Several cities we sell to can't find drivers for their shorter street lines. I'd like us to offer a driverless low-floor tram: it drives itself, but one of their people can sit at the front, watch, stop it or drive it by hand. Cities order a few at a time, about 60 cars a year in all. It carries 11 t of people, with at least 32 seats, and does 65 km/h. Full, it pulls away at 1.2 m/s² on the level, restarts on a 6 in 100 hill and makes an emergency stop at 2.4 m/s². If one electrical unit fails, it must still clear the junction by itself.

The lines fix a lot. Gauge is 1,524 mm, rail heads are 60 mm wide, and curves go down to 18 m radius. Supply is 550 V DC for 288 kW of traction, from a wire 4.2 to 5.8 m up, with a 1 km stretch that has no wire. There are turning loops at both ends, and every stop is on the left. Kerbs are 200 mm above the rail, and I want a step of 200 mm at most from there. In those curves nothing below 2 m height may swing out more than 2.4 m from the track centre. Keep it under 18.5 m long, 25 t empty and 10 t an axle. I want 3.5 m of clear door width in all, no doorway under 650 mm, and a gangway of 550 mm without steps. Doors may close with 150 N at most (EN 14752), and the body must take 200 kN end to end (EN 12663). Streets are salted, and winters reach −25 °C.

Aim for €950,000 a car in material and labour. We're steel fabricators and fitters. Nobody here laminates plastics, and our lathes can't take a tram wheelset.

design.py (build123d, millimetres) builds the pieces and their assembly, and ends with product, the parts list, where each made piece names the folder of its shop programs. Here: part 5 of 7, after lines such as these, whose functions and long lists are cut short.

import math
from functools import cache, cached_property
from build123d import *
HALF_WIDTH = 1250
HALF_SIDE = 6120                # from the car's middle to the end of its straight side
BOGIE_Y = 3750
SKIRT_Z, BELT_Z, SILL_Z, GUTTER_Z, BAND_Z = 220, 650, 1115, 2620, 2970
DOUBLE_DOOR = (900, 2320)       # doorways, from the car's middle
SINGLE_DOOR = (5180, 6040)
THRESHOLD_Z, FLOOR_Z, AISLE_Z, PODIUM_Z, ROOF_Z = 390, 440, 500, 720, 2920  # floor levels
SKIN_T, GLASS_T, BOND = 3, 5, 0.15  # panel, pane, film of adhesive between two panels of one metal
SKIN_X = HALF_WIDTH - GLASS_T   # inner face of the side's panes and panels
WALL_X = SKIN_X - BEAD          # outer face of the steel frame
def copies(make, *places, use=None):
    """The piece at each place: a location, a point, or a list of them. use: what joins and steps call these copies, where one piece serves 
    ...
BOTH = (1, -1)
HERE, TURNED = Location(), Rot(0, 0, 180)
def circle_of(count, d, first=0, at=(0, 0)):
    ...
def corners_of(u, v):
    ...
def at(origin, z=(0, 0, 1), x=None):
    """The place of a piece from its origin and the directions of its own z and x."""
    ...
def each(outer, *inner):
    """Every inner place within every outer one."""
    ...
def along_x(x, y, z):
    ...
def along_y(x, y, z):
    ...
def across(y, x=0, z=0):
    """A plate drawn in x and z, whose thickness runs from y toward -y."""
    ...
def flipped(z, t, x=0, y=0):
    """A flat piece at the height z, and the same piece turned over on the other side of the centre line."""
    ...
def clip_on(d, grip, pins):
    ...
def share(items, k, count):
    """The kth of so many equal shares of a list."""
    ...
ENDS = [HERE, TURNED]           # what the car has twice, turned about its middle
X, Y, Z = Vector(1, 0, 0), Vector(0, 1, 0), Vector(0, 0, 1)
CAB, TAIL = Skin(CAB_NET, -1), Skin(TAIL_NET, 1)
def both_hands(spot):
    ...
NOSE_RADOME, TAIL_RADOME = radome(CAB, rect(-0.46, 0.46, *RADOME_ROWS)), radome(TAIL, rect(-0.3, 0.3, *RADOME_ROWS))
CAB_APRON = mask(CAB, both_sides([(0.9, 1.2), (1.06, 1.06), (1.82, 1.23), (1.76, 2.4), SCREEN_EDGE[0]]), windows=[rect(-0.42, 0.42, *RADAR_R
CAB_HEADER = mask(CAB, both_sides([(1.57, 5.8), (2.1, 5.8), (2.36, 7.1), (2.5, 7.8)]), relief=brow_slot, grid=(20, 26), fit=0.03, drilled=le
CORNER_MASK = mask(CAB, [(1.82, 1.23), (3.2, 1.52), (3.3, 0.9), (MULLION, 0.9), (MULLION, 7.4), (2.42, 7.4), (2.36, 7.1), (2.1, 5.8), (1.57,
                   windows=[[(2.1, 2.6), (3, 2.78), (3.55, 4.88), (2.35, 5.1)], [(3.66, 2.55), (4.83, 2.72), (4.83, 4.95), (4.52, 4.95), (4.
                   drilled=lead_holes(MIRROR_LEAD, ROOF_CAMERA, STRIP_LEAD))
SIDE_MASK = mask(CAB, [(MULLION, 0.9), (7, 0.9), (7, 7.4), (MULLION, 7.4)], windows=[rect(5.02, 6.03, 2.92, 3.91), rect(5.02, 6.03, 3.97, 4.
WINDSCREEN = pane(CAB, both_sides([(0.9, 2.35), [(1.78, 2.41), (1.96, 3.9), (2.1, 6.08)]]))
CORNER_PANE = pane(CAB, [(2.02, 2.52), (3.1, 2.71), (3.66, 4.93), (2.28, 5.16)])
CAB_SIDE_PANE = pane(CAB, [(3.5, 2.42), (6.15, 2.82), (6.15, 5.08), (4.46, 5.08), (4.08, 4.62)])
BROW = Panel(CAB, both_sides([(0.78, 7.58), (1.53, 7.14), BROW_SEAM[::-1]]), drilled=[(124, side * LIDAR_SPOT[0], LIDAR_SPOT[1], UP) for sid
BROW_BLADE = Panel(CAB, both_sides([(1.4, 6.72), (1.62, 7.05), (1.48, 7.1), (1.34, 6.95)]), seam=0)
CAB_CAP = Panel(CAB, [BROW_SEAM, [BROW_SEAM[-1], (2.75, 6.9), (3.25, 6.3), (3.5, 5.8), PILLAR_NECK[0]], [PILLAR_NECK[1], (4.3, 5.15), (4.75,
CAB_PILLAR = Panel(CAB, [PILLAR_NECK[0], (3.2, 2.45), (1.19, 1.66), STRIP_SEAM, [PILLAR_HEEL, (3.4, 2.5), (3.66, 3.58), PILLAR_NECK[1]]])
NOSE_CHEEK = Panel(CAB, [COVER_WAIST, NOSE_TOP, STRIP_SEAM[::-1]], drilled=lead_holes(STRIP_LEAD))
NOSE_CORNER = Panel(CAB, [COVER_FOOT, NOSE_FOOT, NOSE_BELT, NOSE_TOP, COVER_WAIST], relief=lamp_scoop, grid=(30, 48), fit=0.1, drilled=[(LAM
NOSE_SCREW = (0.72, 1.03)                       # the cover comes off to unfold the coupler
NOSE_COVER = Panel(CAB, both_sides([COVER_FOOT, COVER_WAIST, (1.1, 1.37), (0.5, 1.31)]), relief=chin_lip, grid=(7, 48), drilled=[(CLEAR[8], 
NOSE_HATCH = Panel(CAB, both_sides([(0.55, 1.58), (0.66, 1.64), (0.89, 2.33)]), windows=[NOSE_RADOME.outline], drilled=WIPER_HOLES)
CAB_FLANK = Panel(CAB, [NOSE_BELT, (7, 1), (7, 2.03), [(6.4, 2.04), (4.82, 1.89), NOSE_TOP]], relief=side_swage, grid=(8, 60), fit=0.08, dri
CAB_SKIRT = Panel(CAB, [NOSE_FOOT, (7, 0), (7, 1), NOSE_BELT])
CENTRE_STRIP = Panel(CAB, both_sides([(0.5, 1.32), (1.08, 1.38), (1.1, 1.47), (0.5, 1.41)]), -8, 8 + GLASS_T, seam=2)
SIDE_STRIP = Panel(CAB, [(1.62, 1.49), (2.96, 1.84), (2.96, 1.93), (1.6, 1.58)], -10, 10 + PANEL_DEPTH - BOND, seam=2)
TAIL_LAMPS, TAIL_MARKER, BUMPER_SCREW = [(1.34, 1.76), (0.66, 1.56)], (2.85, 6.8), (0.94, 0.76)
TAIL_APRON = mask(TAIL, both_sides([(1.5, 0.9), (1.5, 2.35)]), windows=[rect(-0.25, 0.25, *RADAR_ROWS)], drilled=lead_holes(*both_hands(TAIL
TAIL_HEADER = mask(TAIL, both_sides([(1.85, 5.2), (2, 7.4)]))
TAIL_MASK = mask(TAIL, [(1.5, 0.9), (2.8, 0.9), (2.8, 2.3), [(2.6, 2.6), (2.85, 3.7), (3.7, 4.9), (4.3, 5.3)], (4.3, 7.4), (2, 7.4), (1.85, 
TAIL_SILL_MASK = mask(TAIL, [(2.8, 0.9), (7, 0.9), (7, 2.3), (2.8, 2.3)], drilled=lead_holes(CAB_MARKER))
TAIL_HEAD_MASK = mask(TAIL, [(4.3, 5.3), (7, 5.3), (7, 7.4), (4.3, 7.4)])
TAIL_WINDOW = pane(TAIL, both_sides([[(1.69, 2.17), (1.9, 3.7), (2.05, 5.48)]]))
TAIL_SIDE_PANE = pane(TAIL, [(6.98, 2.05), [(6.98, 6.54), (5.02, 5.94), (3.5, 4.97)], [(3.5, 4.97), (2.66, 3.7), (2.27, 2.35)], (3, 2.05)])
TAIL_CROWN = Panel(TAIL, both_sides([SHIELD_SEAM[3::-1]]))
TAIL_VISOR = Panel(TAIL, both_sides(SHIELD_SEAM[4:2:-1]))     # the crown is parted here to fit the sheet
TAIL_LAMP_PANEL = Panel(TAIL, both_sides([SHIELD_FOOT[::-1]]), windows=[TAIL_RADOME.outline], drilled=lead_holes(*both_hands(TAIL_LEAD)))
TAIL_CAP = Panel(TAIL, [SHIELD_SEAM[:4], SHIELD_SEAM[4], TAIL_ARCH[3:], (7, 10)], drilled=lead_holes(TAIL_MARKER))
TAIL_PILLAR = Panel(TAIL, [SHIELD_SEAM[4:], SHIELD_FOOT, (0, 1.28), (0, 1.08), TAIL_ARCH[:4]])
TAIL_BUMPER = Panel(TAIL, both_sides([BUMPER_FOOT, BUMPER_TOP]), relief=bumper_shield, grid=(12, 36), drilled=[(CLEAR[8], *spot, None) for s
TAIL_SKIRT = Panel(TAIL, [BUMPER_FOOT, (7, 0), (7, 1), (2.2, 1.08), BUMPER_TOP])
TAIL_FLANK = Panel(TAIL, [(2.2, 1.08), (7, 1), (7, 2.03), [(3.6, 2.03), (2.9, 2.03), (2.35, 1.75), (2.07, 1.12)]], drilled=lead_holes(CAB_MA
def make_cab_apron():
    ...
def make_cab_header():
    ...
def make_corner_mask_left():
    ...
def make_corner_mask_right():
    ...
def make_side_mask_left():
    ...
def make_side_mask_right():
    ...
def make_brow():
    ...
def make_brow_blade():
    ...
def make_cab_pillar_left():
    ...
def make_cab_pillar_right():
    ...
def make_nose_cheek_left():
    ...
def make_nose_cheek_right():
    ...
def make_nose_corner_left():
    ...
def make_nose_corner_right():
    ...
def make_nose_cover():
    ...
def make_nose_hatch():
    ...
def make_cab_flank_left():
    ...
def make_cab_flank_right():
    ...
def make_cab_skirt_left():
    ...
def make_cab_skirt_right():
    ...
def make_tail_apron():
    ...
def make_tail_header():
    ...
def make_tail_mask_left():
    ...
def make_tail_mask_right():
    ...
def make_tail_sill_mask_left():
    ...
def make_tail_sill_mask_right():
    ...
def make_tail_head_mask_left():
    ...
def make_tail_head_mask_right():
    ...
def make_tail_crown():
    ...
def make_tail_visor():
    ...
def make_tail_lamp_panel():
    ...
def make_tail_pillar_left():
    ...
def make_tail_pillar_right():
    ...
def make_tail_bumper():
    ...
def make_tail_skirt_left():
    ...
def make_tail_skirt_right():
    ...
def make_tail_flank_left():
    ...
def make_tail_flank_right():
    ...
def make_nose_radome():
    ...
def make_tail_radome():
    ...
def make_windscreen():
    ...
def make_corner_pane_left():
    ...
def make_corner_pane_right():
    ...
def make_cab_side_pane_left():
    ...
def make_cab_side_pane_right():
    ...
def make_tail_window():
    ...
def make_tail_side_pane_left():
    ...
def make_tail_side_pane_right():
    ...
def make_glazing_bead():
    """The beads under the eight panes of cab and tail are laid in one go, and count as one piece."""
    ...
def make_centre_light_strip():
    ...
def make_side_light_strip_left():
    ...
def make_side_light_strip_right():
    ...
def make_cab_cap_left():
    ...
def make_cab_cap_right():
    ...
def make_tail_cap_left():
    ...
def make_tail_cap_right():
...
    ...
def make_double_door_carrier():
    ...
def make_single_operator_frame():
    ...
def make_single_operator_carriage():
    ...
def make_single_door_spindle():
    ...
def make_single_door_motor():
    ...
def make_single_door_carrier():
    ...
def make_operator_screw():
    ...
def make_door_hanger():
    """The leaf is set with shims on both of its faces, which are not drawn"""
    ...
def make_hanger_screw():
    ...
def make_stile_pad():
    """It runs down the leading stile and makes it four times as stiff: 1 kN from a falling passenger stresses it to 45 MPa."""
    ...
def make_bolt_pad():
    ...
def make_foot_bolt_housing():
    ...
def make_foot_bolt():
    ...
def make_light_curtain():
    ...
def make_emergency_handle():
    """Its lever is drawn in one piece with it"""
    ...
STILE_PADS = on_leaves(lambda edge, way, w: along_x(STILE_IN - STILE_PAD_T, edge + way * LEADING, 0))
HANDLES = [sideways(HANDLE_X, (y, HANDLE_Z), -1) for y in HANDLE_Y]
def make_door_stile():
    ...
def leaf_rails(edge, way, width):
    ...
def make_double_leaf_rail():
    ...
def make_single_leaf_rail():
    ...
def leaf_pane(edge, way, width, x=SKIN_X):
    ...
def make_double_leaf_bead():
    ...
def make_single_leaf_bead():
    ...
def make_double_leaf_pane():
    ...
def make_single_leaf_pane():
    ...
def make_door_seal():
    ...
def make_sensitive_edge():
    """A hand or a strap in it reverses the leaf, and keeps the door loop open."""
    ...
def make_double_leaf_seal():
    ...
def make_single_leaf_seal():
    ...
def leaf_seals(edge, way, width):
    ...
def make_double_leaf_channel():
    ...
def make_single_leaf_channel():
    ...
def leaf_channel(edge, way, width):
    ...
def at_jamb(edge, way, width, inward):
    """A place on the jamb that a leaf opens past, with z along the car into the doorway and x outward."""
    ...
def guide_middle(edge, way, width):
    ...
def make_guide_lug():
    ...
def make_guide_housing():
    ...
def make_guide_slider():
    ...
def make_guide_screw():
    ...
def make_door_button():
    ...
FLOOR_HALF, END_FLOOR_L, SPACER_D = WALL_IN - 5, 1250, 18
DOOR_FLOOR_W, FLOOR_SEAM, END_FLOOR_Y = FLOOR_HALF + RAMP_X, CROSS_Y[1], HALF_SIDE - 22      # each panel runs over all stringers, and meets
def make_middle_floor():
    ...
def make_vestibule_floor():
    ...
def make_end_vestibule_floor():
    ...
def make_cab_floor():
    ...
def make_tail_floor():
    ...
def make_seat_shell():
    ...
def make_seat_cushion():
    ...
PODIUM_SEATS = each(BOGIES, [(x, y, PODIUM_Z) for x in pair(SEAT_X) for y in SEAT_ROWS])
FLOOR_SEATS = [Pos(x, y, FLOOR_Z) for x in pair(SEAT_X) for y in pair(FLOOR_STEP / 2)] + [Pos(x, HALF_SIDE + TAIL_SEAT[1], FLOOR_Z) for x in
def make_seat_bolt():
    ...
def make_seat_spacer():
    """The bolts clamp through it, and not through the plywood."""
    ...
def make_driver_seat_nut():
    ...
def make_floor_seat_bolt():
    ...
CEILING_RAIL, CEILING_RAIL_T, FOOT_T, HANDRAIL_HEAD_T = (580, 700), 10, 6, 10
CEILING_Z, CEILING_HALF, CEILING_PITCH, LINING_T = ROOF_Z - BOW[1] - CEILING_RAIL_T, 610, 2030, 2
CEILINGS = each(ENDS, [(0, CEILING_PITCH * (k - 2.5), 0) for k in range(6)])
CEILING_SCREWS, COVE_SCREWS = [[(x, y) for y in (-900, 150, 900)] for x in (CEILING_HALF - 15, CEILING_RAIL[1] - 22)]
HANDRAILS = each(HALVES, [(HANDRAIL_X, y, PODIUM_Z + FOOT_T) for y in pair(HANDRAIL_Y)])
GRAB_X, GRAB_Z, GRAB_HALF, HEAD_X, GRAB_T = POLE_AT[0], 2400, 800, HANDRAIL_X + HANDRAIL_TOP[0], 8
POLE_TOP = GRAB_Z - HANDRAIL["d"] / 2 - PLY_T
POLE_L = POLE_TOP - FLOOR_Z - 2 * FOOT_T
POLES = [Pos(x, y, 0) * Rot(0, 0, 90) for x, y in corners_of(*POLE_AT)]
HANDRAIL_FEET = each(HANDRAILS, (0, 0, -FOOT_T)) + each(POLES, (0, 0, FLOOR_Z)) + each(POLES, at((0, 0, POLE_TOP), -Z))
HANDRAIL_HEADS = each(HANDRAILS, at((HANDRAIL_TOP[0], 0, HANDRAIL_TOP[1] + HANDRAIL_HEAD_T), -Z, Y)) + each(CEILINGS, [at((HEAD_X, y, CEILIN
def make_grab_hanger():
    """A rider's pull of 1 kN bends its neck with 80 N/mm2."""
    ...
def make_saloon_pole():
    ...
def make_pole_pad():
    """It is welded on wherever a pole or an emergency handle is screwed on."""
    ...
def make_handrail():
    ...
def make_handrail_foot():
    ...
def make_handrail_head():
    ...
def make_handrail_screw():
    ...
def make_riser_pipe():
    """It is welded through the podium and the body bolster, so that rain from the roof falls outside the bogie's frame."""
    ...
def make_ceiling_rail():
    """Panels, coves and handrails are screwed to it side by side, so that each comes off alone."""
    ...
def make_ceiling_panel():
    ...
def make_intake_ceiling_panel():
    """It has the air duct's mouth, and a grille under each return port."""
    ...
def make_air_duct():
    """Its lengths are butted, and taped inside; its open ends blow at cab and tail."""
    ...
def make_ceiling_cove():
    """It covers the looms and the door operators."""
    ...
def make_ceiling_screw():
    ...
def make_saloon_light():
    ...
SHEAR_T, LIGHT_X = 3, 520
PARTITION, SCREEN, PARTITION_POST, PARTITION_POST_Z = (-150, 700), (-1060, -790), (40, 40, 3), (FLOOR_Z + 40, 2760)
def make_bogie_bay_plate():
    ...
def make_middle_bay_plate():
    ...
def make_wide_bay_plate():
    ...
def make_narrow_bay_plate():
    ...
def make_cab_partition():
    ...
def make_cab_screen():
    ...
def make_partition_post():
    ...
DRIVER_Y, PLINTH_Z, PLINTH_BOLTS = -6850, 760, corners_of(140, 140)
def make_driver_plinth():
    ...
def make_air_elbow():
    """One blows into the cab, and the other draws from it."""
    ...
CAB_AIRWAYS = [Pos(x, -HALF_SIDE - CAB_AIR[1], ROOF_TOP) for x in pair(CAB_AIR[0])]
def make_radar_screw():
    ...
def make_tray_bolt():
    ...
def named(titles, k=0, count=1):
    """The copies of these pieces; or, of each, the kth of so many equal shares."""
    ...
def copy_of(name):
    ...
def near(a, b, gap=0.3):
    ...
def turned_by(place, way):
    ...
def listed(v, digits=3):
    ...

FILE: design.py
def steps(table, k=0, count=1, frame=HERE):
    """Steps from rows: pieces, then the way and length of each move from their place outward. Copies of a piece that come the same way and
    lie apart share a step; pieces with + between them are the parts of one unit, a list is one step, and a name after @ is a group."""
    order = []
    for what, *moves in table:
        if not isinstance(what, str):
            lots = [[what]]
        elif " + " in what:
            parts = [named(title, k, count) for title in what.split(" + ")]
            lots = [[[name for names in parts for name in share(names, n, len(parts[0]))]] for n in range(len(parts[0]))]
        else:
            lots = [[[what]]] if what[0] == "@" else [[[name] for name in named(title, k, count)] for title in what.split(", ")]
        for lot in lots:
            first = len(order)
            for names in lot:
                ways = [way(names[0]) if callable(way) else turned_by(frame, way) for way in moves[::2]]
                how = {"from": listed(ways[0], 5), "travel": moves[1]} if len(ways) == 1 else {"path": [listed(way * length) for way, length in zip(ways, moves[1::2])]}
                fits = [step for step in order[first:] if how.items() <= step.items() and not any(near(names[0], other, 1) for other in step["put"])]
                if fits:
                    fits[0]["put"] += names
                else:
                    order.append({"put": names, **how})
    return order


def singly(titles, *moves):
    return [([name], *moves) for name in named(titles)]


def laid(names):
    """Beads of adhesive, from the gun."""
    return [{"put": [name], "in_place": "poured"} for name in names]


def group(name, *parts):
    return [{"group": name, "steps": [step for part in parts for step in part]}]


def point(place, *p):
    return listed((place * Pos(*p)).position)


def joint(name, kind, on, moves, place, p, axis, span=None, **more):
    return {"name": name, "type": kind, "on": on, "moves": moves, "at": point(place, *p), "axis": listed(turned_by(place, axis), 6), **({"range": list(span)} if span else {}), **more}


def stop(name, value, a, b):
    return {"joint": name, "at": value, "between": [a, b]}


def spring(name, spec, low, high):
    """A spring drawn along its own z, between two bodies."""
    place, length = copy_of(name).location, spec["fitted_length"]
    return {"copy": name, "from": [low, point(place, 0, 0, 0)], "to": [high, point(place, 0, 0, length)]}


def cable(d, finish, *route):
    """route: the name of a body, then corners that lie on it, and so on. Each corner is rounded."""
    spots = [(next(body for body in route[k::-1] if isinstance(body, str)), Vector(p)) for k, p in enumerate(route) if not isinstance(p, str)]
    spots = [spot for k, spot in enumerate(spots) if not k or (spot[1] - spots[k - 1][1]).length > 1]
    legs = [b[1] - a[1] for a, b in zip(spots, spots[1:])]
    through = [(*spots[0], legs[0])]
    for (body, p), a, b in zip(spots[1:], legs, legs[1:]):
        reach = min(max(4 * d * math.tan(math.radians(a.get_angle(b)) / 2), d), 0.49 * a.length, 0.49 * b.length)
        through += [(body, p - a.normalized() * reach, a), (body, p + b.normalized() * reach, b)]
    return {"d": d, "finish": finish, "through": [[body, listed(p, 1), listed(way.normalized())] for body, p, way in [*through, (*spots[-1], legs[-1])]]}


if __name__ == "__main__":
    assembly = Compound(children=[
        *copies(make_cab_apron, CAB_APRON.left),  # Cab apron
        *copies(make_cab_header, CAB_HEADER.left),  # Cab header
        *copies(make_corner_mask_left, CORNER_MASK.left),  # Corner mask left
        *copies(make_corner_mask_right, CORNER_MASK.right),  # Corner mask right
        *copies(make_side_mask_left, SIDE_MASK.left),  # Side mask left
        *copies(make_side_mask_right, SIDE_MASK.right),  # Side mask right
        *copies(make_brow, BROW.left),  # Brow
        *copies(make_brow_blade, BROW_BLADE.left),  # Brow blade
        *copies(make_cab_pillar_left, CAB_PILLAR.left),  # Cab pillar left
        *copies(make_cab_pillar_right, CAB_PILLAR.right),  # Cab pillar right
        *copies(make_nose_cheek_left, NOSE_CHEEK.left),  # Nose cheek left
        *copies(make_nose_cheek_right, NOSE_CHEEK.right),  # Nose cheek right
        *copies(make_nose_corner_left, NOSE_CORNER.left),  # Nose corner left
        *copies(make_nose_corner_right, NOSE_CORNER.right),  # Nose corner right
        *copies(make_nose_cover, NOSE_COVER.left),  # Nose cover
        *copies(make_nose_hatch, NOSE_HATCH.left),  # Nose hatch
        *copies(make_nose_radome, NOSE_RADOME.left),  # Nose radome
        *copies(make_tail_radome, TAIL_RADOME.left),  # Tail radome
        *copies(make_cab_flank_left, CAB_FLANK.left),  # Cab flank left
        *copies(make_cab_flank_right, CAB_FLANK.right),  # Cab flank right
        *copies(make_cab_skirt_left, CAB_SKIRT.left),  # Cab skirt left
        *copies(make_cab_skirt_right, CAB_SKIRT.right),  # Cab skirt right
        *copies(make_tail_apron, TAIL_APRON.left),  # Tail apron
        *copies(make_tail_header, TAIL_HEADER.left),  # Tail header
        *copies(make_tail_mask_left, TAIL_MASK.left),  # Tail mask left
        *copies(make_tail_mask_right, TAIL_MASK.right),  # Tail mask right
        *copies(make_tail_sill_mask_left, TAIL_SILL_MASK.left),  # Tail sill mask left
        *copies(make_tail_sill_mask_right, TAIL_SILL_MASK.right),  # Tail sill mask right
        *copies(make_tail_head_mask_left, TAIL_HEAD_MASK.left),  # Tail head mask left
        *copies(make_tail_head_mask_right, TAIL_HEAD_MASK.right),  # Tail head mask right
        *copies(make_tail_crown, TAIL_CROWN.left),  # Tail crown
        *copies(make_tail_visor, TAIL_VISOR.left),  # Tail visor
        *copies(make_tail_lamp_panel, TAIL_LAMP_PANEL.left),  # Tail lamp panel
        *copies(make_tail_pillar_left, TAIL_PILLAR.left),  # Tail pillar left
        *copies(make_tail_pillar_right, TAIL_PILLAR.right),  # Tail pillar right
        *copies(make_tail_bumper, TAIL_BUMPER.left),  # Tail bumper
        *copies(make_tail_skirt_left, TAIL_SKIRT.left),  # Tail skirt left
        *copies(make_tail_skirt_right, TAIL_SKIRT.right),  # Tail skirt right
        *copies(make_tail_flank_left, TAIL_FLANK.left),  # Tail flank left
        *copies(make_tail_flank_right, TAIL_FLANK.right),  # Tail flank right
        *copies(make_windscreen, WINDSCREEN.left),  # Windscreen
        *copies(make_corner_pane_left, CORNER_PANE.left),  # Corner pane left
        *copies(make_corner_pane_right, CORNER_PANE.right),  # Corner pane right
        *copies(make_cab_side_pane_left, CAB_SIDE_PANE.left),  # Cab side pane left
        *copies(make_cab_side_pane_right, CAB_SIDE_PANE.right),  # Cab side pane right
        *copies(make_tail_window, TAIL_WINDOW.left),  # Tail window
        *copies(make_tail_side_pane_left, TAIL_SIDE_PANE.left),  # Tail side pane left
        *copies(make_tail_side_pane_right, TAIL_SIDE_PANE.right),  # Tail side pane right
        *copies(make_glazing_bead, HERE),  # Glazing bead
        *copies(make_centre_light_strip, CENTRE_STRIP.left),  # Centre light strip
        *copies(make_side_light_strip_left, SIDE_STRIP.left),  # Side light strip left
        *copies(make_side_light_strip_right, SIDE_STRIP.right),  # Side light strip right
        *copies(make_cab_cap_left, CAB_CAP.left),  # Cab cap left
        *copies(make_cab_cap_right, CAB_CAP.right),  # Cab cap right
        *copies(make_tail_cap_left, TAIL_CAP.left),  # Tail cap left
        *copies(make_tail_cap_right, TAIL_CAP.right),  # Tail cap right
        *copies(make_centre_sill, [along_y(s * (WALL_X - SILL[0] / 2), BAY_HALF - BOGIE_Y, FRAME_Z + SILL[1] / 2) for s in BOTH]),  # Centre sill
        *copies(make_end_sill, each(ENDS, [along_y(s * (WALL_X - SILL[0] / 2), BOGIE_Y + BAY_HALF, FRAME_Z + SILL[1] / 2) for s in BOTH])),  # End sill
        *copies(make_cross_member, [along_x(-SILL_IN, y, FRAME_Z + CROSS[1] / 2) for y in sorted({s * y for y in CROSS_Y for s in BOTH})]),  # Cross member
        *copies(make_middle_stringer, stringers(0, STRINGER_X)),  # Middle stringer
        *copies(make_long_stringer, stringers(1, STRINGER_X, RAMP_X - CROSS[0] / 2)),  # Long stringer
        *copies(make_short_stringer, stringers(3, STRINGER_X, RAMP_X - CROSS[0] / 2)),  # Short stringer
        *copies(make_long_ledger, ledgers(1)),  # Long ledger
        *copies(make_short_ledger, ledgers(3)),  # Short ledger
        *copies(make_floor_bearer, bearers(BEARER_X, *pair(HALF_SIDE + TAIL_SEAT[1] / 2), -HALF_SIDE - TAIL_SEAT[1]), bearers(-BEARER_L / 2, -HALF_SIDE - TAIL_SEAT[1])[0]),  # Floor bearer
        *copies(make_seat_bearer, bearers(BEARER_X, *[y + v for y in pair(FLOOR_STEP / 2) for v in pair(SEAT_BOLT[1])])),  # Seat bearer
        *copies(make_tail_seat_bearer, *[bearers(BEARER_X, y) + bearers(-BEARER_L / 2, y)[:1] for v in pair(SEAT_BOLT[1]) for y in [HALF_SIDE + TAIL_SEAT[1] + v]]),  # Tail seat bearer
        *copies(make_floor_plate, END_FRAMES[0] * Pos(0, GONG_Y, GONG_Z)),  # Floor plate
        *copies(make_gong, GONG),  # Gong
        *copies(make_tray_bolt, each([GONG], [(*spot, 8) for spot in GONG_BOLTS]), use="Gong bolt"),  # Tray bolt
        *copies(make_pole_pad, each(POLES, (0, 0, DECK_Z))),  # Pole pad
        *copies(make_door_pillar, each(ENDS, [(s * WALL_MID, y, STEP_Z) for y in PILLAR_Y for s in BOTH])),  # Door pillar
        *copies(make_arch_beam, rails((BOGIE_Y - BAY_HALF, BOGIE_Y + BAY_HALF), [ARCH_BEAM_Z])),  # Arch beam
        *copies(make_window_pillar, each(BOGIES, [(s * WALL_MID, 0, ARCH_BEAM_Z + CANT[1] / 2) for s in BOTH])),  # Window pillar
        *copies(make_middle_rail, rails(MIDDLE_BAY, [BELT_Z, SILL_Z, HEAD_RAIL_Z], ends=[1])),  # Middle rail
        *copies(make_window_rail, *[rails(span, [SILL_Z, HEAD_RAIL_Z]) for span in HALF_BAYS]),  # Window rail
        *copies(make_double_bay_rail, rails(DOUBLE_DOOR, [HEAD_RAIL_Z]), rails(DOUBLE_DOOR, [SILL_Z], [-1])),  # Double bay rail
        *copies(make_single_bay_rail, rails(SINGLE_DOOR, [HEAD_RAIL_Z]), rails(SINGLE_DOOR, [SILL_Z], [-1])),  # Single bay rail
        *copies(make_pane_post, [(-WALL_MID, y, SILL_Z + RAIL[1] / 2) for y in jambs(JAMB[1])]),  # Pane post
        *copies(make_low_post, [(POST[0] / 2 - WALL_X, y, STEP_Z) for y in jambs(POST[1])], use="Panel post"),  # Low post
        *copies(make_cant_rail, [along_y(s * WALL_MID, LONG_RAIL * k - HALF_SIDE, CANT_Z + CANT[1] / 2) for s in BOTH for k in range(3)]),  # Cant rail
        *copies(make_roof_bow, [along_x(-WALL_IN, y, ROOF_Z - BOW[1] / 2) for y in [ROOF_PITCH * k for k in range(-5, 6)] + pair(HALF_SIDE - BOW[0] / 2)]),  # Roof bow
        *copies(make_roof_sheet, (0, 0, ROOF_Z), each(ENDS, [(0, ROOF_PITCH * k, ROOF_Z) for k in (1, 2, 4, 5)])),  # Roof sheet
        *copies(make_ported_roof_sheet, (0, -ROOF_PITCH, ROOF_Z)),  # Ported roof sheet
        *copies(make_air_curb, each(PORTS, ENDS)),  # Air curb
        *copies(make_pierced_roof_sheet, each(ENDS, (0, 3 * ROOF_PITCH, ROOF_Z))),  # Pierced roof sheet
        *copies(make_roof_rail, [along_y(s * ROOF_RAIL_X, LONG_RAIL * k - HALF_SIDE, ROOF_TOP + ROOF_RAIL[1] / 2) for s in BOTH for k in range(3)]),  # Roof rail
        *copies(make_aisle_plate, each(BOGIES, (0, 0, AISLE_Z))),  # Aisle plate
        *copies(make_pivot_hatch, each(BOGIES, (0, 0, AISLE_Z))),  # Pivot hatch
        *copies(make_housing_wall, each(each(BOGIES, ENDS), along_x(AISLE_HALF, 0, 0))),  # Housing wall
        *copies(make_aisle_end_plate, each(each(BOGIES, ENDS), across(CROSS_FACE))),  # Aisle end plate
        *copies(make_housing_end, each(each(BOGIES, ENDS), across(HOUSING_HALF + HOUSING_T, AISLE_HALF, DECK_Z), across(-HOUSING_HALF, AISLE_HALF, DECK_Z))),  # Housing end
        *copies(make_podium_plate, each(BOGIES, flipped(PODIUM_UNDER, HOUSING_T))),  # Podium plate
        *copies(make_pivot_plate, each(BOGIES, (0, 0, PIVOT_Z - RING_SEAT))),  # Pivot plate
        *copies(make_bolster_web, each(each(BOGIES, ENDS), across(-WEB_Y))),  # Bolster web
        *copies(make_bolster_flange, each(BOGIES, ENDS)),  # Bolster flange
        *copies(make_wide_door_ramp, [(0, y, 0) for y in pair(sum(DOUBLE_RAMP) / 2)]),  # Wide door ramp
        *copies(make_narrow_door_ramp, [(0, y, 0) for y in pair(sum(SINGLE_RAMP) / 2)]),  # Narrow door ramp
        *copies(make_longeron, each(END_FRAMES, [along_y(s * STRINGER_X, 0, FRAME_Z + CROSS[1] / 2) for s in BOTH])),  # Longeron
        *copies(make_buffer_beam, each(END_FRAMES, along_x(CROSS[0] / 2 - STRINGER_X, LONGERON - CROSS[0] / 2, FRAME_Z + CROSS[1] / 2))),  # Buffer beam
        *copies(make_headstock, each(END_FRAMES, across(LONGERON + HEADSTOCK_T, 0, FRAME_Z))),  # Headstock
        *copies(make_cab_pan, each(END_FRAMES[:1], flipped(PAN_Z, FORMER_T))),  # Cab pan
        *copies(make_tail_pan, each(END_FRAMES[1:], flipped(PAN_Z, FORMER_T))),  # Tail pan
        *copies(make_cab_waist_plate, each(END_FRAMES[:1], flipped(WAIST_Z, FORMER_T))),  # Cab waist plate
        *copies(make_tail_waist_plate, each(END_FRAMES[1:], flipped(WAIST_Z, FORMER_T))),  # Tail waist plate
        *copies(make_cab_roof, each(END_FRAMES[:1], flipped(ROOF_Z, ROOF_T))),  # Cab roof
        *copies(make_tail_roof, each(END_FRAMES[1:], flipped(ROOF_Z, ROOF_T))),  # Tail roof
        *copies(make_loom_collar, each(END_FRAMES[:1], [(x, CAB_LOOM[1], ROOF_TOP) for x in pair(CAB_LOOM[0])])),  # Loom collar
        *copies(make_loom_collar, CAB_AIRWAYS, use="Air collar"),  # Loom collar
        *copies(make_air_elbow, CAB_AIRWAYS),  # Air elbow
        *copies(make_mask_cleat, [cleat_seat(skin, spot) for skin, left in CLEATS for spot in both_hands(left)]),  # Mask cleat
        *copies(make_end_frame_bead, HERE),  # End frame bead
        *copies(make_low_post, *[each([end], [(s * x, y, PAN_Z + FORMER_T) for s in BOTH]) for end, (x, y) in zip(END_FRAMES, LOW_POSTS)]),  # Low post
        *copies(make_cab_post, both_posts(END_FRAMES[0], CAB_POST)),  # Cab post
        *copies(make_tail_post, both_posts(END_FRAMES[1], TAIL_POST)),  # Tail post
        *copies(make_bond_post, bond_posts(CAB), bond_posts(TAIL)),  # Bond post
        *copies(make_sensor_bridge, (0, LIDAR_AT.Y, ROOF_TOP)),  # Sensor bridge
        *copies(make_lifeguard, (0, -5880, FRAME_Z)),  # Lifeguard
        *copies(make_sand_pipe, SAND_PIPES),  # Sand pipe
        *copies(make_nose_cover_bracket, [cover_seat(NOSE_COVER, spot)[0] for spot in both_hands(NOSE_SCREW)]),  # Nose cover bracket
        *copies(make_tail_bumper_bracket, [cover_seat(TAIL_BUMPER, spot)[0] for spot in both_hands(BUMPER_SCREW)]),  # Tail bumper bracket
        *copies(make_fairing_screw, [panel.place(*spot) * Pos(0, 0, -BOND) for panel, screw in ((NOSE_COVER, NOSE_SCREW), (TAIL_BUMPER, BUMPER_SCREW)) for spot in both_hands(screw)], use="Cover screw"),  # Fairing screw
        *copies(make_coupler, COUPLERS),  # Coupler
        *copies(make_coupler_bolt, each(COUPLERS, [along_y(x, 25, z) for x, z in corners_of(110, 55)])),  # Coupler bolt
        *copies(make_wall_bead, HERE),  # Wall bead
        *copies(make_bogie_bay_panel, on_side(pair(BOGIE_Y))),  # Bogie bay panel
        *copies(make_bogie_skirt, on_side(pair(BOGIE_Y))),  # Bogie skirt
        *copies(make_wheel_arch, on_side(pair(BOGIE_Y), x=PANEL_X)),  # Wheel arch
        *copies(make_middle_panel, on_side([0])),  # Middle panel
        *copies(make_middle_skirt, on_side([0])),  # Middle skirt
        *copies(make_wide_blind_panel, on_side(pair(DOUBLE_Y), [-1])),  # Wide blind panel
        *copies(make_narrow_blind_panel, on_side(pair(SINGLE_Y), [-1])),  # Narrow blind panel
        *copies(make_wide_valance, on_side(pair(DOUBLE_Y), [1])),  # Wide valance
        *copies(make_narrow_valance, on_side(pair(SINGLE_Y), [1])),  # Narrow valance
        *copies(make_pillar_cover, on_side(pair(PILLAR_Y[3]))),  # Pillar cover
        *copies(make_low_pillar_cover, on_side(pair(PILLAR_Y[3]))),  # Low pillar cover
        *copies(make_band_panel, on_side([FAIRING_LENGTH * (k - 2.5) for k in range(1, 5)])),  # Band panel
        *copies(make_end_band_panel, each(on_side([0]), flipped(0, SKIN_T, 2.5 * FAIRING_LENGTH))),  # End band panel
        *copies(make_gutter, each(ENDS, [at((SKIN_X, HALF_SIDE - LONG_RAIL * k, GUTTER_Z), -Y, X) for k in range(3)])),  # Gutter
        *copies(make_side_pane, each(ENDS, on_side([y - BOGIE_BAY / 2 for y in VENTED_Y], [1])), on_side(pair(DOUBLE_Y), [-1])),  # Side pane
        *copies(make_vented_pane, VENTED),  # Vented pane
        *copies(make_middle_pane, on_side([0])),  # Middle pane
        *copies(make_narrow_pane, on_side(pair(SINGLE_Y), [-1])),  # Narrow pane
        *copies(make_vent_frame, each(VENTED, (0, 0, GLASS_T))),  # Vent frame
        *copies(make_vent_pane, VENTED),  # Vent pane
        *copies(make_cable_tray, each(FAIRINGS, (0, 0, ROOF_TOP))),  # Cable tray
        *copies(make_roof_fairing, FAIRINGS),  # Roof fairing
        *copies(make_fairing_bracket, FAIRING_BRACKETS),  # Fairing bracket
        *copies(make_fairing_screw, each(FAIRING_BRACKETS, at(FAIRING_SCREW, FAIRING_NORMAL, Y))),  # Fairing screw
        *copies(make_radio_aerial, RADIO_AERIAL),  # Radio aerial
        *copies(make_key_flap, on_side(KEY_FLAP[:1], [1], PANEL_X, KEY_FLAP[1])),  # Key flap
        *copies(make_side_beam_web, each(HALVES, sideways(BEAM_IN), sideways(BEAM_OUT - BEAM_T))),  # Side beam web
        *copies(make_side_beam_flange, each(HALVES, (BEAM_X, 0, 0))),  # Side beam flange
        *copies(make_side_beam_sole, each(HALVES, (BEAM_X, 0, BEAM_LOW - BEAM_T))),  # Side beam sole
        *copies(make_transom, each(HALVES, along_x(-BEAM_IN, TRANSOM_Y, BEAM_LOW + TRANSOM[1] / 2))),  # Transom

        *copies(make_coil_seat, each(HALVES, (BEAM_X, 0, COIL_SEAT_Z - BEAM_T))),  # Coil seat
        *copies(make_coil_spigot, each(HALVES, [(*spot, z) for z in (COIL_SEAT_Z, WING_Z - BEAM_T) for spot in COILS])),  # Coil spigot
        *copies(make_magnet_shelf, each(HALVES, (BEAM_OUT, 0, SHELF_Z))),  # Magnet shelf
        *copies(make_calliper_bracket, each(HALVES, across(CALLIPER_Y))),  # Calliper bracket
        *copies(make_beam_diaphragm, each(HALVES, across(CALLIPER_Y - BRACKET_T / 3))),  # Beam diaphragm
        *copies(make_bump_post, each(HALVES, (BEAM_X, 0, COIL_SEAT_Z))),  # Bump post
        *copies(make_axle, each(HALVES, sideways(0, AXLE))),  # Axle
        *copies(make_wheel_centre, WHEELS),  # Wheel centre
        *copies(make_wheel_cushion, WHEELS),  # Wheel cushion
        *copies(make_tyre, WHEELS),  # Tyre
        *copies(make_axle_bearing_cone, each(AXLE_BOXES, (0, 0, -ARM_T / 2))),  # Axle bearing cone
        *copies(make_axle_bearing_cup, each(AXLE_BOXES, (0, 0, -ARM_T / 2))),  # Axle bearing cup
        *copies(make_radius_arm, each(HALVES, both_beams(-ARM_T / 2))),  # Radius arm
        *copies(make_axle_box_cover, each(AXLE_BOXES, (0, 0, ARM_T / 2), Rot(180, 0, 0) * Pos(0, 0, ARM_T / 2))),  # Axle box cover
        *copies(make_axle_box_bolt, each(AXLE_BOXES, [(*spot, ARM_T / 2 + 8) for spot in COVER_BOLTS])),  # Axle box bolt
        *copies(make_axle_box_nut, each(AXLE_BOXES, [Rot(180, 0, 0) * Pos(*spot, ARM_T / 2 + 8) for spot in COVER_BOLTS])),  # Axle box nut
        *copies(make_arm_bush, each(HALVES, [sideways(s * BEAM_X + way * ARM_T / 2, ARM_PIVOT, way) for s in BOTH for way in BOTH])),  # Arm bush
        *copies(make_nose_bush, each(HALVES, sideways(CASE_X[0], ARM_PIVOT))),  # Nose bush
        *copies(make_arm_pin, ARM_PINS),  # Arm pin
        *copies(make_drive_pin, DRIVE_PINS),  # Drive pin
        *copies(make_arm_circlip, [p for k in range(4) for grip, pins in ((ARM_GRIP, ARM_PINS), (NOSE_GRIP, DRIVE_PINS)) for p in clip_on(PIN_D, grip, share(pins, k, 4))]),  # Arm circlip
        *copies(make_primary_spring, each(HALVES, [(s * BEAM_X, *RUBBER_AT) for s in BOTH])),  # Primary spring
        *copies(make_primary_nut, each(HALVES, [(s * BEAM_X, RUBBER_AT[0], BEAM_TOP[3][1] + BEAM_FLANGE_T) for s in BOTH])),  # Primary nut
        *copies(make_gear_case_plate, each(HALVES, sideways(CASE_X[0]))),  # Gear case plate
        *copies(make_gear_case_ring, each(HALVES, sideways(CASE_X[1]))),  # Gear case ring
        *copies(make_gear_case_lid, each(HALVES, sideways(CASE_X[2]))),  # Gear case lid
        *copies(make_lid_dowel, each(HALVES, [sideways(CASE_X[3] - DOWEL_L, spot) for spot in LID_DOWELS])),  # Lid dowel
        *copies(make_oil_plug, each(HALVES, [sideways(CASE_X[3], spot) for spot in OIL_PLUGS[:2]])),  # Oil plug
        *copies(make_breather, each(HALVES, sideways(CASE_X[3], OIL_PLUGS[2]))),  # Breather
        *copies(make_axle_gear, each(HALVES, sideways(CASE_X[0], AXLE) * Rot(0, 0, MESH_ANGLE + 180 / GEAR_TEETH))),  # Axle gear
        *copies(make_pinion, each(HALVES, sideways(CASE_X[0], PINION) * Rot(0, 0, MESH_ANGLE))),  # Pinion
        *copies(make_gear_bearing_inner, GEAR_BEARINGS),  # Gear bearing inner
        *copies(make_gear_bearing_outer, GEAR_BEARINGS),  # Gear bearing outer
        *copies(make_pinion_bearing_inner, each(HALVES, sideways(CASE_X[1] - PINION_BEARING[2], PINION))),  # Pinion bearing inner
        *copies(make_pinion_bearing_outer, each(HALVES, sideways(CASE_X[1] - PINION_BEARING[2], PINION))),  # Pinion bearing outer
        *copies(make_shaft_seal, each(HALVES, sideways(CASE_X[0], AXLE), sideways(CASE_X[3], AXLE, -1))),  # Shaft seal
        *copies(make_reducer_case, REDUCERS),  # Reducer case
        *copies(make_reducer_output, REDUCERS),  # Reducer output
        *copies(make_reducer_input, REDUCERS),  # Reducer input
        *copies(make_coupling, each(MOTORS, along_y(0, 0, 0))),  # Coupling
        *copies(make_motor_stator, MOTORS),  # Motor stator
        *copies(make_motor_end_winding, each(MOTORS, HERE, Pos(0, 20 - MOTOR_L, 0) * TURNED)),  # Motor end winding
        *copies(make_motor_rotor, MOTORS),  # Motor rotor
        *copies(make_earth_contact, each(HALVES, sideways(CASE_X[3], AXLE))),  # Earth contact
        *copies(make_lid_bolt, each(HALVES, [sideways(CASE_X[3], spot) for spot in LID_BOLTS])),  # Lid bolt
        *copies(make_reducer_screw, each(HALVES, [sideways(CASE_X[3] + 14, spot) for spot in REDUCER_BOLTS])),  # Reducer screw
        *copies(make_operator_screw, each(HALVES, [sideways(CASE_X[3] + 10, spot) for spot in BRUSH_BOLTS]), use="Contact screw"),  # Operator screw
        *copies(make_bell_bolt, each(MOTORS, [along_y(x, 14, z) for x, z in BELL_BOLTS])),  # Bell bolt
        *copies(make_motor_bolt, each(HALVES, [sideways(CASE_X[0], spot, -1) for spot in MOTOR_BOLTS])),  # Motor bolt
        *copies(make_brake_disc, each(HALVES, sideways(-CASE_X[0] - 2, AXLE, -1))),  # Brake disc
        *copies(make_calliper, each(HALVES, (-DISC_X, CALLIPER_Y, AXLE_Z))),  # Calliper
        *copies(make_calliper_bolt, each(HALVES, [across(CALLIPER_Y - BRACKET_T, *spot) for spot in CALLIPER_BOLTS])),  # Calliper bolt
        *copies(make_track_magnet, each(HALVES, (MAGNET_X, 0, 0))),  # Track magnet
        *copies(make_magnet_spring, each(MAGNET_RODS, (0, 0, SHELF_Z + BEAM_T))),  # Magnet spring
        *copies(make_magnet_cap, each(MAGNET_RODS, (0, 0, ROD_STEP))),  # Magnet cap
        *copies(make_primary_nut, each(MAGNET_RODS, (0, 0, CAP_Z + 6)), use="Magnet nut"),  # Primary nut
        *copies(make_secondary_spring, each(HALVES, [(*spot, COIL_SEAT_Z) for spot in COILS])),  # Secondary spring
        *copies(make_auxiliary_spring, each(HALVES, [(*spot, COIL_SEAT_Z + BEAM_T) for spot in COILS])),  # Auxiliary spring
        *copies(make_damper_foot, DAMPERS),  # Damper foot
        *copies(make_damper_head, each(DAMPERS, at((0, 0, DAMPER_L), -Z))),  # Damper head
        *copies(make_damper_tube, DAMPERS),  # Damper tube
        *copies(make_damper_rod, DAMPERS),  # Damper rod
        *copies(make_damper_nut, each(DAMPERS, (0, 0, DAMPER_L + WING_T))),  # Damper nut
        *copies(make_bolster_sole, each(BOGIES, (0, 0, BOLSTER_LOW))),  # Bolster sole
        *copies(make_bolster_side, each(HALVES, across(BOLSTER_HALF, 0, BOLSTER_LOW + BEAM_T))),  # Bolster side
        *copies(make_bolster_top, each(BOGIES, (0, 0, BOLSTER_TOP - PIVOT_T))),  # Bolster top
        *copies(make_bolster_riser, each(HALVES, sideways(RISER[0], (0, BOLSTER_LOW + BEAM_T)))),  # Bolster riser
        *copies(make_bolster_wing, each(HALVES, (0, 0, WING_Z))),  # Bolster wing
        *copies(make_wear_pad, each(HALVES, [across(-BOLSTER_HALF, x, BOLSTER_PAD_Z) for x in pair(PAD_X)])),  # Wear pad
        *copies(make_wear_pad, each(HALVES, [across(TRANSOM_Y - TRANSOM[0] / 2, x, TRANSOM_PAD_Z) for x in pair(PAD_X)]), use="Transom pad"),  # Wear pad
        *copies(make_side_buffer, each(HALVES, sideways(RISER[1], (0, 222)))),  # Side buffer
        *copies(make_slewing_ring_outer, each(BOGIES, (0, 0, BOLSTER_TOP))),  # Slewing ring outer
        *copies(make_slewing_ring_inner, each(BOGIES, (0, 0, BOLSTER_TOP))),  # Slewing ring inner
        *copies(make_lid_dowel, each(BOGIES, (*RING_DOWELS[1], BOLSTER_TOP - PIVOT_T), (*RING_DOWELS[0], PIVOT_Z - DOWEL_L / 2)), use="Ring dowel"),  # Lid dowel
        *copies(make_outer_ring_screw, each(BOGIES, [(*spot, BOLSTER_TOP + 33) for spot in circle_of(12, RING_PCD[1], 15)])),  # Outer ring screw
        *copies(make_outer_ring_screw, each(BOGIES, [(*spot, PIVOT_Z + PIVOT_T) for spot in circle_of(12, RING_PCD[0], 15)]), use="Inner ring screw"),  # Outer ring screw
        *copies(make_handrail_screw, each(BOGIES, [(*spot, AISLE_Z + HATCH_T) for spot in circle_of(4, HATCH_PCD, 45)]), use="Hatch screw"),  # Handrail screw
        *copies(make_insulator_post, each(INSULATORS, (0, 0, -CAP_T - POST_HIGH))),  # Insulator post
        *copies(make_post_cap, each(INSULATORS, (0, 0, -CAP_T))),  # Post cap
        *copies(make_insulator, INSULATORS),  # Insulator
        *copies(make_insulator_bolt, each(INSULATORS, (0, 0, INSULATOR_H + CHEEK_T))),  # Insulator bolt
        *copies(make_base_tube, each(each(PANTOGRAPHS, ENDS), along_x(40 - ROOF_RAIL_X, BASE_Y, BASE_Z))),  # Base tube
        *copies(make_base_lug, each(each(PANTOGRAPHS, ENDS), [(ROOF_RAIL_X, y, LUG_Z) for y in pair(BASE_Y)])),  # Base lug
        *copies(make_base_cheek, each(PANTOGRAPHS, sideways(BASE_IN), sideways(-BASE_IN - CHEEK_T))),  # Base cheek
        *copies(make_foot_cheek, on_link("lower", sideways(FOOT_HALF - CHEEK_T), sideways(-FOOT_HALF))),  # Foot cheek
        *copies(make_foot_web, on_link("lower", along_y(0, FOOT_WEB, 0))),  # Foot web
        *copies(make_lower_arm, on_link("lower", along_y(0, FOOT_WEB + WEB_T, 0))),  # Lower arm
        *copies(make_knee_web, on_link("lower", along_y(0, KNEE_WEB, 0))),  # Knee web
        *copies(make_knee_cheek, on_link("lower", sideways(KNEE_IN), sideways(-KNEE_IN - CHEEK_T))),  # Knee cheek
        *copies(make_knuckle, on_link("upper", sideways(-KNUCKLE_T / 2))),  # Knuckle
        *copies(make_upper_arm, on_link("upper", ALONG_UPPER)),  # Upper arm
        *copies(make_apex_block, on_link("upper", ALONG_UPPER * Pos(0, 0, UPPER_TUBE))),  # Apex block
        *copies(make_head_brace, on_link("upper", [brace.place for brace in BRACES])),  # Head brace
        *copies(make_head_eye, on_link("upper", [sideways(s * (HEAD_HALF - SIDE_PLAY - HEAD_EYE_T / 2) - HEAD_EYE_T / 2, (-UPPER_ARM, 0)) for s in BOTH])),  # Head eye
        *copies(make_head_bush, on_link("upper", [sideways(s * (HEAD_HALF - SIDE_PLAY - HEAD_EYE_T / 2) - HEAD_EYE_T / 2, (-UPPER_ARM, 0)) for s in BOTH])),  # Head bush
        *copies(make_head_shaft, on_link("head", sideways(-HEAD_HALF - 15))),  # Head shaft
        *copies(make_head_lever, on_link("head", sideways(-KNEE_IN - CHEEK_T))),  # Head lever
        *copies(make_head_rocker, on_link("head", outward(HEAD_HALF, (0, 0)))),  # Head rocker
        *copies(make_spring_box, SPRING_BOXES),  # Spring box
        *copies(make_spring_box_plunger, SPRING_BOXES),  # Spring box plunger
        *copies(make_spring_box_coil, each(SPRING_BOXES, (BOX_X, 0, BOX_FLOOR))),  # Spring box coil
        *copies(make_radar_screw, each(SPRING_BOXES, [sideways(5, spot) for spot in BOX_SCREWS]), use="Spring box screw"),  # Radar screw
        *copies(make_collector_strip, on_link("head", [(0, y, STRIP_Z) for y in pair(STRIP_Y)])),  # Collector strip
        *copies(make_seat_bolt, on_link("head", *[outward(HEAD_HALF + ROCKER_T, (y, STRIP_Z)) for y in pair(STRIP_Y)]), use="Strip bolt"),  # Seat bolt
        *copies(make_horn, on_link("head", each(outward(HEAD_HALF + ROCKER_T, (0, STRIP_Z)), [Pos(s * 110, 0, 0) * Rot(0, 0, -s * 18) for s in BOTH]))),  # Horn
        *copies(make_rod_eye, on_link("rod", [sideways(ROD_X - EYE / 2, (y, 0)) for y in (0, COUPLING_ROD)])),  # Rod eye
        *copies(make_rod_eye_bush, on_link("rod", [sideways(ROD_X + s * EYE / 2, (y, 0), -s) for y in (0, COUPLING_ROD) for s in BOTH])),  # Rod eye bush
        *copies(make_guide_eye, on_link("guide", [sideways(GUIDE_X - GUIDE_EYE / 2, (y, 0)) for y in (0, GUIDE_ROD)])),  # Guide eye
        *copies(make_eye_sleeve, on_link("rod", sideways(ROD_X - EYE / 2, way=-1))),  # Eye sleeve
        *copies(make_coupling_rod, on_link("rod", along_y(ROD_X + 15, ROD_EYE[0], 0))),  # Coupling rod
        *copies(make_guide_rod, on_link("guide", along_y(GUIDE_X, 18, 0))),  # Guide rod
        *copies(make_collar_bush, [p for k in LINKS for link, half in ((k.lower, FOOT_HALF), (k.upper, KNUCKLE_T / 2)) for p in each([link], outward(half - CHEEK_T, (0, 0)))]),  # Collar bush
        *copies(make_main_pin, MAIN_PINS),  # Main pin
        *copies(make_knee_pin, KNEE_PINS),  # Knee pin
        *copies(make_crank_pin, CRANK_PINS),  # Crank pin
        *copies(make_tail_pin, TAIL_PINS),  # Tail pin
        *copies(make_eye_pin, EYE_PINS),  # Eye pin
        *copies(make_pivot_circlip, [p for k in (0, 1) for grip, pins in LINK_PINS for p in clip_on(LINK_PIN, grip, share(pins, k, 2))]),  # Pivot circlip
        *copies(make_tension_bolt, each(PANTOGRAPHS, (0, *yz(SPRING_ROOT)))),  # Tension bolt
        *copies(make_tension_nut, each(PANTOGRAPHS, [at((0, BASE_Y + s * RAIL[0] / 2, BASE_Z), Y * s, X) for s in (-1, 1)])),  # Tension nut
        *copies(make_actuator_housing, on_link("actuator", HERE)),  # Actuator housing
        *copies(make_actuator_rod, [k.actuator * Pos(0, ACTUATOR_SHUT + k.stroke, 0) for k in LINKS]),  # Actuator rod
        *copies(make_lift_spring, lift_springs(LINKS[0])),  # Lift spring
        *copies(make_stretched_lift_spring, lift_springs(LINKS[1])),  # Stretched lift spring
        *copies(make_operator_lug, [(0, y + at_y, OPERATOR_Z) for y, width in DOORWAYS for at_y in lug_y(width)]),  # Operator lug
        *copies(make_double_operator_frame, doorways(DOUBLE_W)),  # Double operator frame
        *copies(make_double_operator_carriage, doorways(DOUBLE_W)),  # Double operator carriage
        *copies(make_double_door_spindle, [along_y(SPINDLE_X, y, SPINDLE_Z) for _, y, _ in doorways(DOUBLE_W)]),  # Double door spindle
        *copies(make_double_door_motor, [along_y(SPINDLE_X, y + OPERATOR_HALF[DOUBLE_W] + 12, SPINDLE_Z) for _, y, _ in doorways(DOUBLE_W)]),  # Double door motor
        *copies(make_double_door_carrier, on_leaves(lambda edge, way, w: at((SPINDLE_X, edge + way * LEADING, SPINDLE_Z), Z, X * way), DOUBLE_W / 2)),  # Double door carrier
        *copies(make_single_operator_frame, doorways(SINGLE_W)),  # Single operator frame
        *copies(make_single_operator_carriage, doorways(SINGLE_W)),  # Single operator carriage
        *copies(make_single_door_spindle, [along_y(SPINDLE_X, y, SPINDLE_Z) for _, y, _ in doorways(SINGLE_W)]),  # Single door spindle
        *copies(make_single_door_motor, [along_y(SPINDLE_X, y + OPERATOR_HALF[SINGLE_W] + 12, SPINDLE_Z) for _, y, _ in doorways(SINGLE_W)]),  # Single door motor
        *copies(make_single_door_carrier, on_leaves(lambda edge, way, w: at((SPINDLE_X, edge + way * LEADING, SPINDLE_Z), Z, X * way), SINGLE_W)),  # Single door carrier
        *copies(make_operator_screw, [at((u, y + at_y + v, OPERATOR_Z - 12), -Z) for y, width in DOORWAYS for at_y in lug_y(width) for u, v in OPERATOR_BOLTS]),  # Operator screw
        *copies(make_door_hanger, on_leaves(lambda edge, way, w: across(edge + way * LEADING + HANGER_HALF))),  # Door hanger
        *copies(make_hanger_screw, on_leaves(lambda edge, way, w: [at((x, edge + way * LEADING, CARRIER_Z - HANGER_T), -Z) for x in HANGER_BOLTS])),  # Hanger screw
        *copies(make_hanger_screw, on_leaves(lambda edge, way, w: [at((STILE_IN - STILE_PAD_T - HANGER_T, edge + way * LEADING, z), -X) for z in STILE_BOLTS]), use="Stile screw"),  # Hanger screw
        *copies(make_door_stile, on_leaves(lambda edge, way, w: [(LEAF_X, edge + way * y, LEAF_Z[0]) for y in (LEADING, w - LEADING)])),  # Door stile
        *copies(make_stile_pad, STILE_PADS),  # Stile pad
        *copies(make_bolt_pad, STILE_PADS),  # Bolt pad
        *copies(make_foot_bolt_housing, STILE_PADS),  # Foot bolt housing
        *copies(make_foot_bolt, STILE_PADS),  # Foot bolt
        *copies(make_radar_screw, each(STILE_PADS, [at((*spot, -3), -Z) for spot in BOLT_SCREWS]), use="Foot bolt screw"),  # Radar screw
        *copies(make_light_curtain, [(CURTAIN_X, y + v, CURTAIN_Z) for y, width in DOORWAYS for v in pair((width - CURTAIN[0]) / 2)]),  # Light curtain
        *copies(make_pole_pad, each(HANDLES, Pos(0, 0, -PLY_T) * Rot(0, 0, 90)), use="Handle plate"),  # Pole pad
        *copies(make_emergency_handle, HANDLES),  # Emergency handle
        *copies(make_handrail_screw, each(HANDLES, [(*spot, FOOT_T) for spot in HANDLE_SCREWS]), use="Handle screw"),  # Handrail screw
        *copies(make_double_leaf_rail, on_leaves(leaf_rails, DOUBLE_W / 2)),  # Double leaf rail
        *copies(make_single_leaf_rail, on_leaves(leaf_rails, SINGLE_W)),  # Single leaf rail
        *copies(make_double_leaf_pane, on_leaves(leaf_pane, DOUBLE_W / 2)),  # Double leaf pane
        *copies(make_single_leaf_pane, on_leaves(leaf_pane, SINGLE_W)),  # Single leaf pane
        *copies(make_double_leaf_bead, on_leaves(lambda *leaf: leaf_pane(*leaf, WALL_X), DOUBLE_W / 2)),  # Double leaf bead
        *copies(make_single_leaf_bead, on_leaves(lambda *leaf: leaf_pane(*leaf, WALL_X), SINGLE_W)),  # Single leaf bead
        *copies(make_door_seal, on_leaves(lambda edge, way, w: at((LEAF_X, edge + way * (w - SEAL_GAP), STEP_Z), Z, X * way))),  # Door seal
        *copies(make_sensitive_edge, on_leaves(lambda edge, way, w: at((LEAF_X, edge + way * SEAL_GAP, STEP_Z), Z, -X * way))),  # Sensitive edge
        *copies(make_double_leaf_seal, on_leaves(leaf_seals, DOUBLE_W / 2)),  # Double leaf seal
        *copies(make_single_leaf_seal, on_leaves(leaf_seals, SINGLE_W)),  # Single leaf seal
        *copies(make_double_leaf_channel, on_leaves(leaf_channel, DOUBLE_W / 2)),  # Double leaf channel
        *copies(make_single_leaf_channel, on_leaves(leaf_channel, SINGLE_W)),  # Single leaf channel
        *copies(make_guide_lug, on_leaves(lambda *leaf: at_jamb(*leaf, 0))),  # Guide lug
        *copies(make_guide_housing, on_leaves(lambda *leaf: at_jamb(*leaf, LUG_T))),  # Guide housing
        *copies(make_guide_slider, on_leaves(lambda *leaf: (0, guide_middle(*leaf), GUIDE_Z))),  # Guide slider
        *copies(make_guide_screw, on_leaves(lambda *leaf: each([at_jamb(*leaf, LUG_T + GUIDE_W)], [(*spot, 0) for spot in GUIDE_BOLTS]))),  # Guide screw
        *copies(make_door_button, on_leaves(lambda edge, way, w: on_side([edge + way * BUTTON_AT[0]], [1], HALF_WIDTH, BUTTON_AT[1]))),  # Door button
        *copies(make_middle_floor, Pos(0, -FLOOR_STEP / 2, FLOOR_Z) * Rot(180, 0, 0), (0, FLOOR_STEP / 2, DECK_Z)),  # Middle floor
        *copies(make_vestibule_floor, (-FLOOR_HALF, FLOOR_SEAM, DECK_Z), Pos(RAMP_X, -FLOOR_SEAM, DECK_Z) * TURNED),  # Vestibule floor
        *copies(make_end_vestibule_floor, (-FLOOR_HALF, -END_FLOOR_Y, DECK_Z), Pos(RAMP_X, END_FLOOR_Y, DECK_Z) * TURNED),  # End vestibule floor
        *copies(make_cab_floor, END_FRAMES[0] * Pos(0, 0, DECK_Z)),  # Cab floor
        *copies(make_tail_floor, END_FRAMES[1] * Pos(0, 0, DECK_Z)),  # Tail floor
        *copies(make_seat_shell, PODIUM_SEATS, FLOOR_SEATS),  # Seat shell
        *copies(make_seat_cushion, each(PODIUM_SEATS + FLOOR_SEATS, [(x, 0, 0) for x in pair(202)])),  # Seat cushion
        *copies(make_seat_bolt, each(PODIUM_SEATS, [(*spot, SEAT_FOOT_T) for spot in SEAT_BOLTS])),  # Seat bolt
        *copies(make_seat_spacer, each(FLOOR_SEATS, [(*spot, -PLY_T) for spot in SEAT_BOLTS])),  # Seat spacer
        *copies(make_floor_seat_bolt, [(x, DRIVER_Y + y, PLINTH_Z + 8) for x, y in PLINTH_BOLTS], use="Driver seat bolt"),  # Floor seat bolt
        *copies(make_driver_seat_nut, [at((x, DRIVER_Y + y, PLINTH_Z - 4), -Z) for x, y in PLINTH_BOLTS]),  # Driver seat nut
        *copies(make_floor_seat_bolt, each(FLOOR_SEATS, [(*spot, SEAT_FOOT_T) for spot in SEAT_BOLTS])),  # Floor seat bolt
        *copies(make_handrail, HANDRAILS),  # Handrail
        *copies(make_grab_hanger, each(CEILINGS, [across(y + GRAB_T / 2, GRAB_X, GRAB_Z) for y in pair(GRAB_HALF)])),  # Grab hanger
        *copies(make_pole_pad, each(POLES, (0, 0, POLE_TOP)), use="Grab rail pad"),  # Pole pad
        *copies(make_saloon_pole, each(POLES, (0, 0, FLOOR_Z + FOOT_T))),  # Saloon pole
        *copies(make_saloon_pole, each(CEILINGS, across(POLE_L / 2, GRAB_X, GRAB_Z)), use="Grab rail"),  # Saloon pole
        *copies(make_handrail_foot, HANDRAIL_FEET),  # Handrail foot

        *copies(make_handrail_head, HANDRAIL_HEADS),  # Handrail head
        *copies(make_handrail_screw, each(HANDRAIL_FEET, [(x, 0, FOOT_T) for x in pair(FOOT_BOLT)])),  # Handrail screw
        *copies(make_seat_bolt, each(HANDRAIL_HEADS, [(x, 0, HANDRAIL_HEAD_T) for x in pair(FOOT_BOLT)]), use="Handrail head screw"),  # Seat bolt
        *copies(make_riser_pipe, each(HALVES, (RISER_X, 0, ARM_Z - RISER_DRIP))),  # Riser pipe
        *copies(make_ceiling_rail, each(CEILINGS, (0, 0, CEILING_Z))),  # Ceiling rail
        *copies(make_ceiling_panel, each(CEILINGS[:2] + CEILINGS[3:6], (0, 0, CEILING_Z - LINING_T))),  # Ceiling panel
        *copies(make_intake_ceiling_panel, CEILINGS[2] * Pos(0, 0, CEILING_Z - LINING_T)),  # Intake ceiling panel
        *copies(make_air_duct, each(CEILINGS[:6], (0, 0, CEILING_Z - LINING_T))),  # Air duct
        *copies(make_ceiling_cove, CEILINGS),  # Ceiling cove
        *copies(make_ceiling_screw, each(CEILINGS, [at((*spot, CEILING_Z - LINING_T), -Z) for spot in CEILING_SCREWS + COVE_SCREWS])),  # Ceiling screw
        *copies(make_saloon_light, each(CEILINGS, (LIGHT_X, 0, CEILING_Z - LINING_T))),  # Saloon light
        *copies(make_bogie_bay_plate, on_side(pair(BOGIE_Y), x=WALL_IN - SHEAR_T)),  # Bogie bay plate
        *copies(make_middle_bay_plate, on_side([0], x=WALL_IN - SHEAR_T)),  # Middle bay plate
        *copies(make_wide_bay_plate, on_side(pair(DOUBLE_Y), [-1], WALL_IN - SHEAR_T)),  # Wide bay plate
        *copies(make_narrow_bay_plate, on_side(pair(SINGLE_Y), [-1], WALL_IN - SHEAR_T)),  # Narrow bay plate
        *copies(make_cab_partition, across(-END_FLOOR_Y - 2)),  # Cab partition
        *copies(make_cab_screen, across(-END_FLOOR_Y - 2)),  # Cab screen
        *copies(make_partition_post, [(x + s * PARTITION_POST[0] / 2, -END_FLOOR_Y - 2 - SHEAR_T - PARTITION_POST[1] / 2, PARTITION_POST_Z[0]) for edges in (PARTITION, SCREEN) for x, s in zip(edges, BOTH)]),  # Partition post
        *copies(make_driver_plinth, (0, DRIVER_Y, FLOOR_Z)),  # Driver plinth
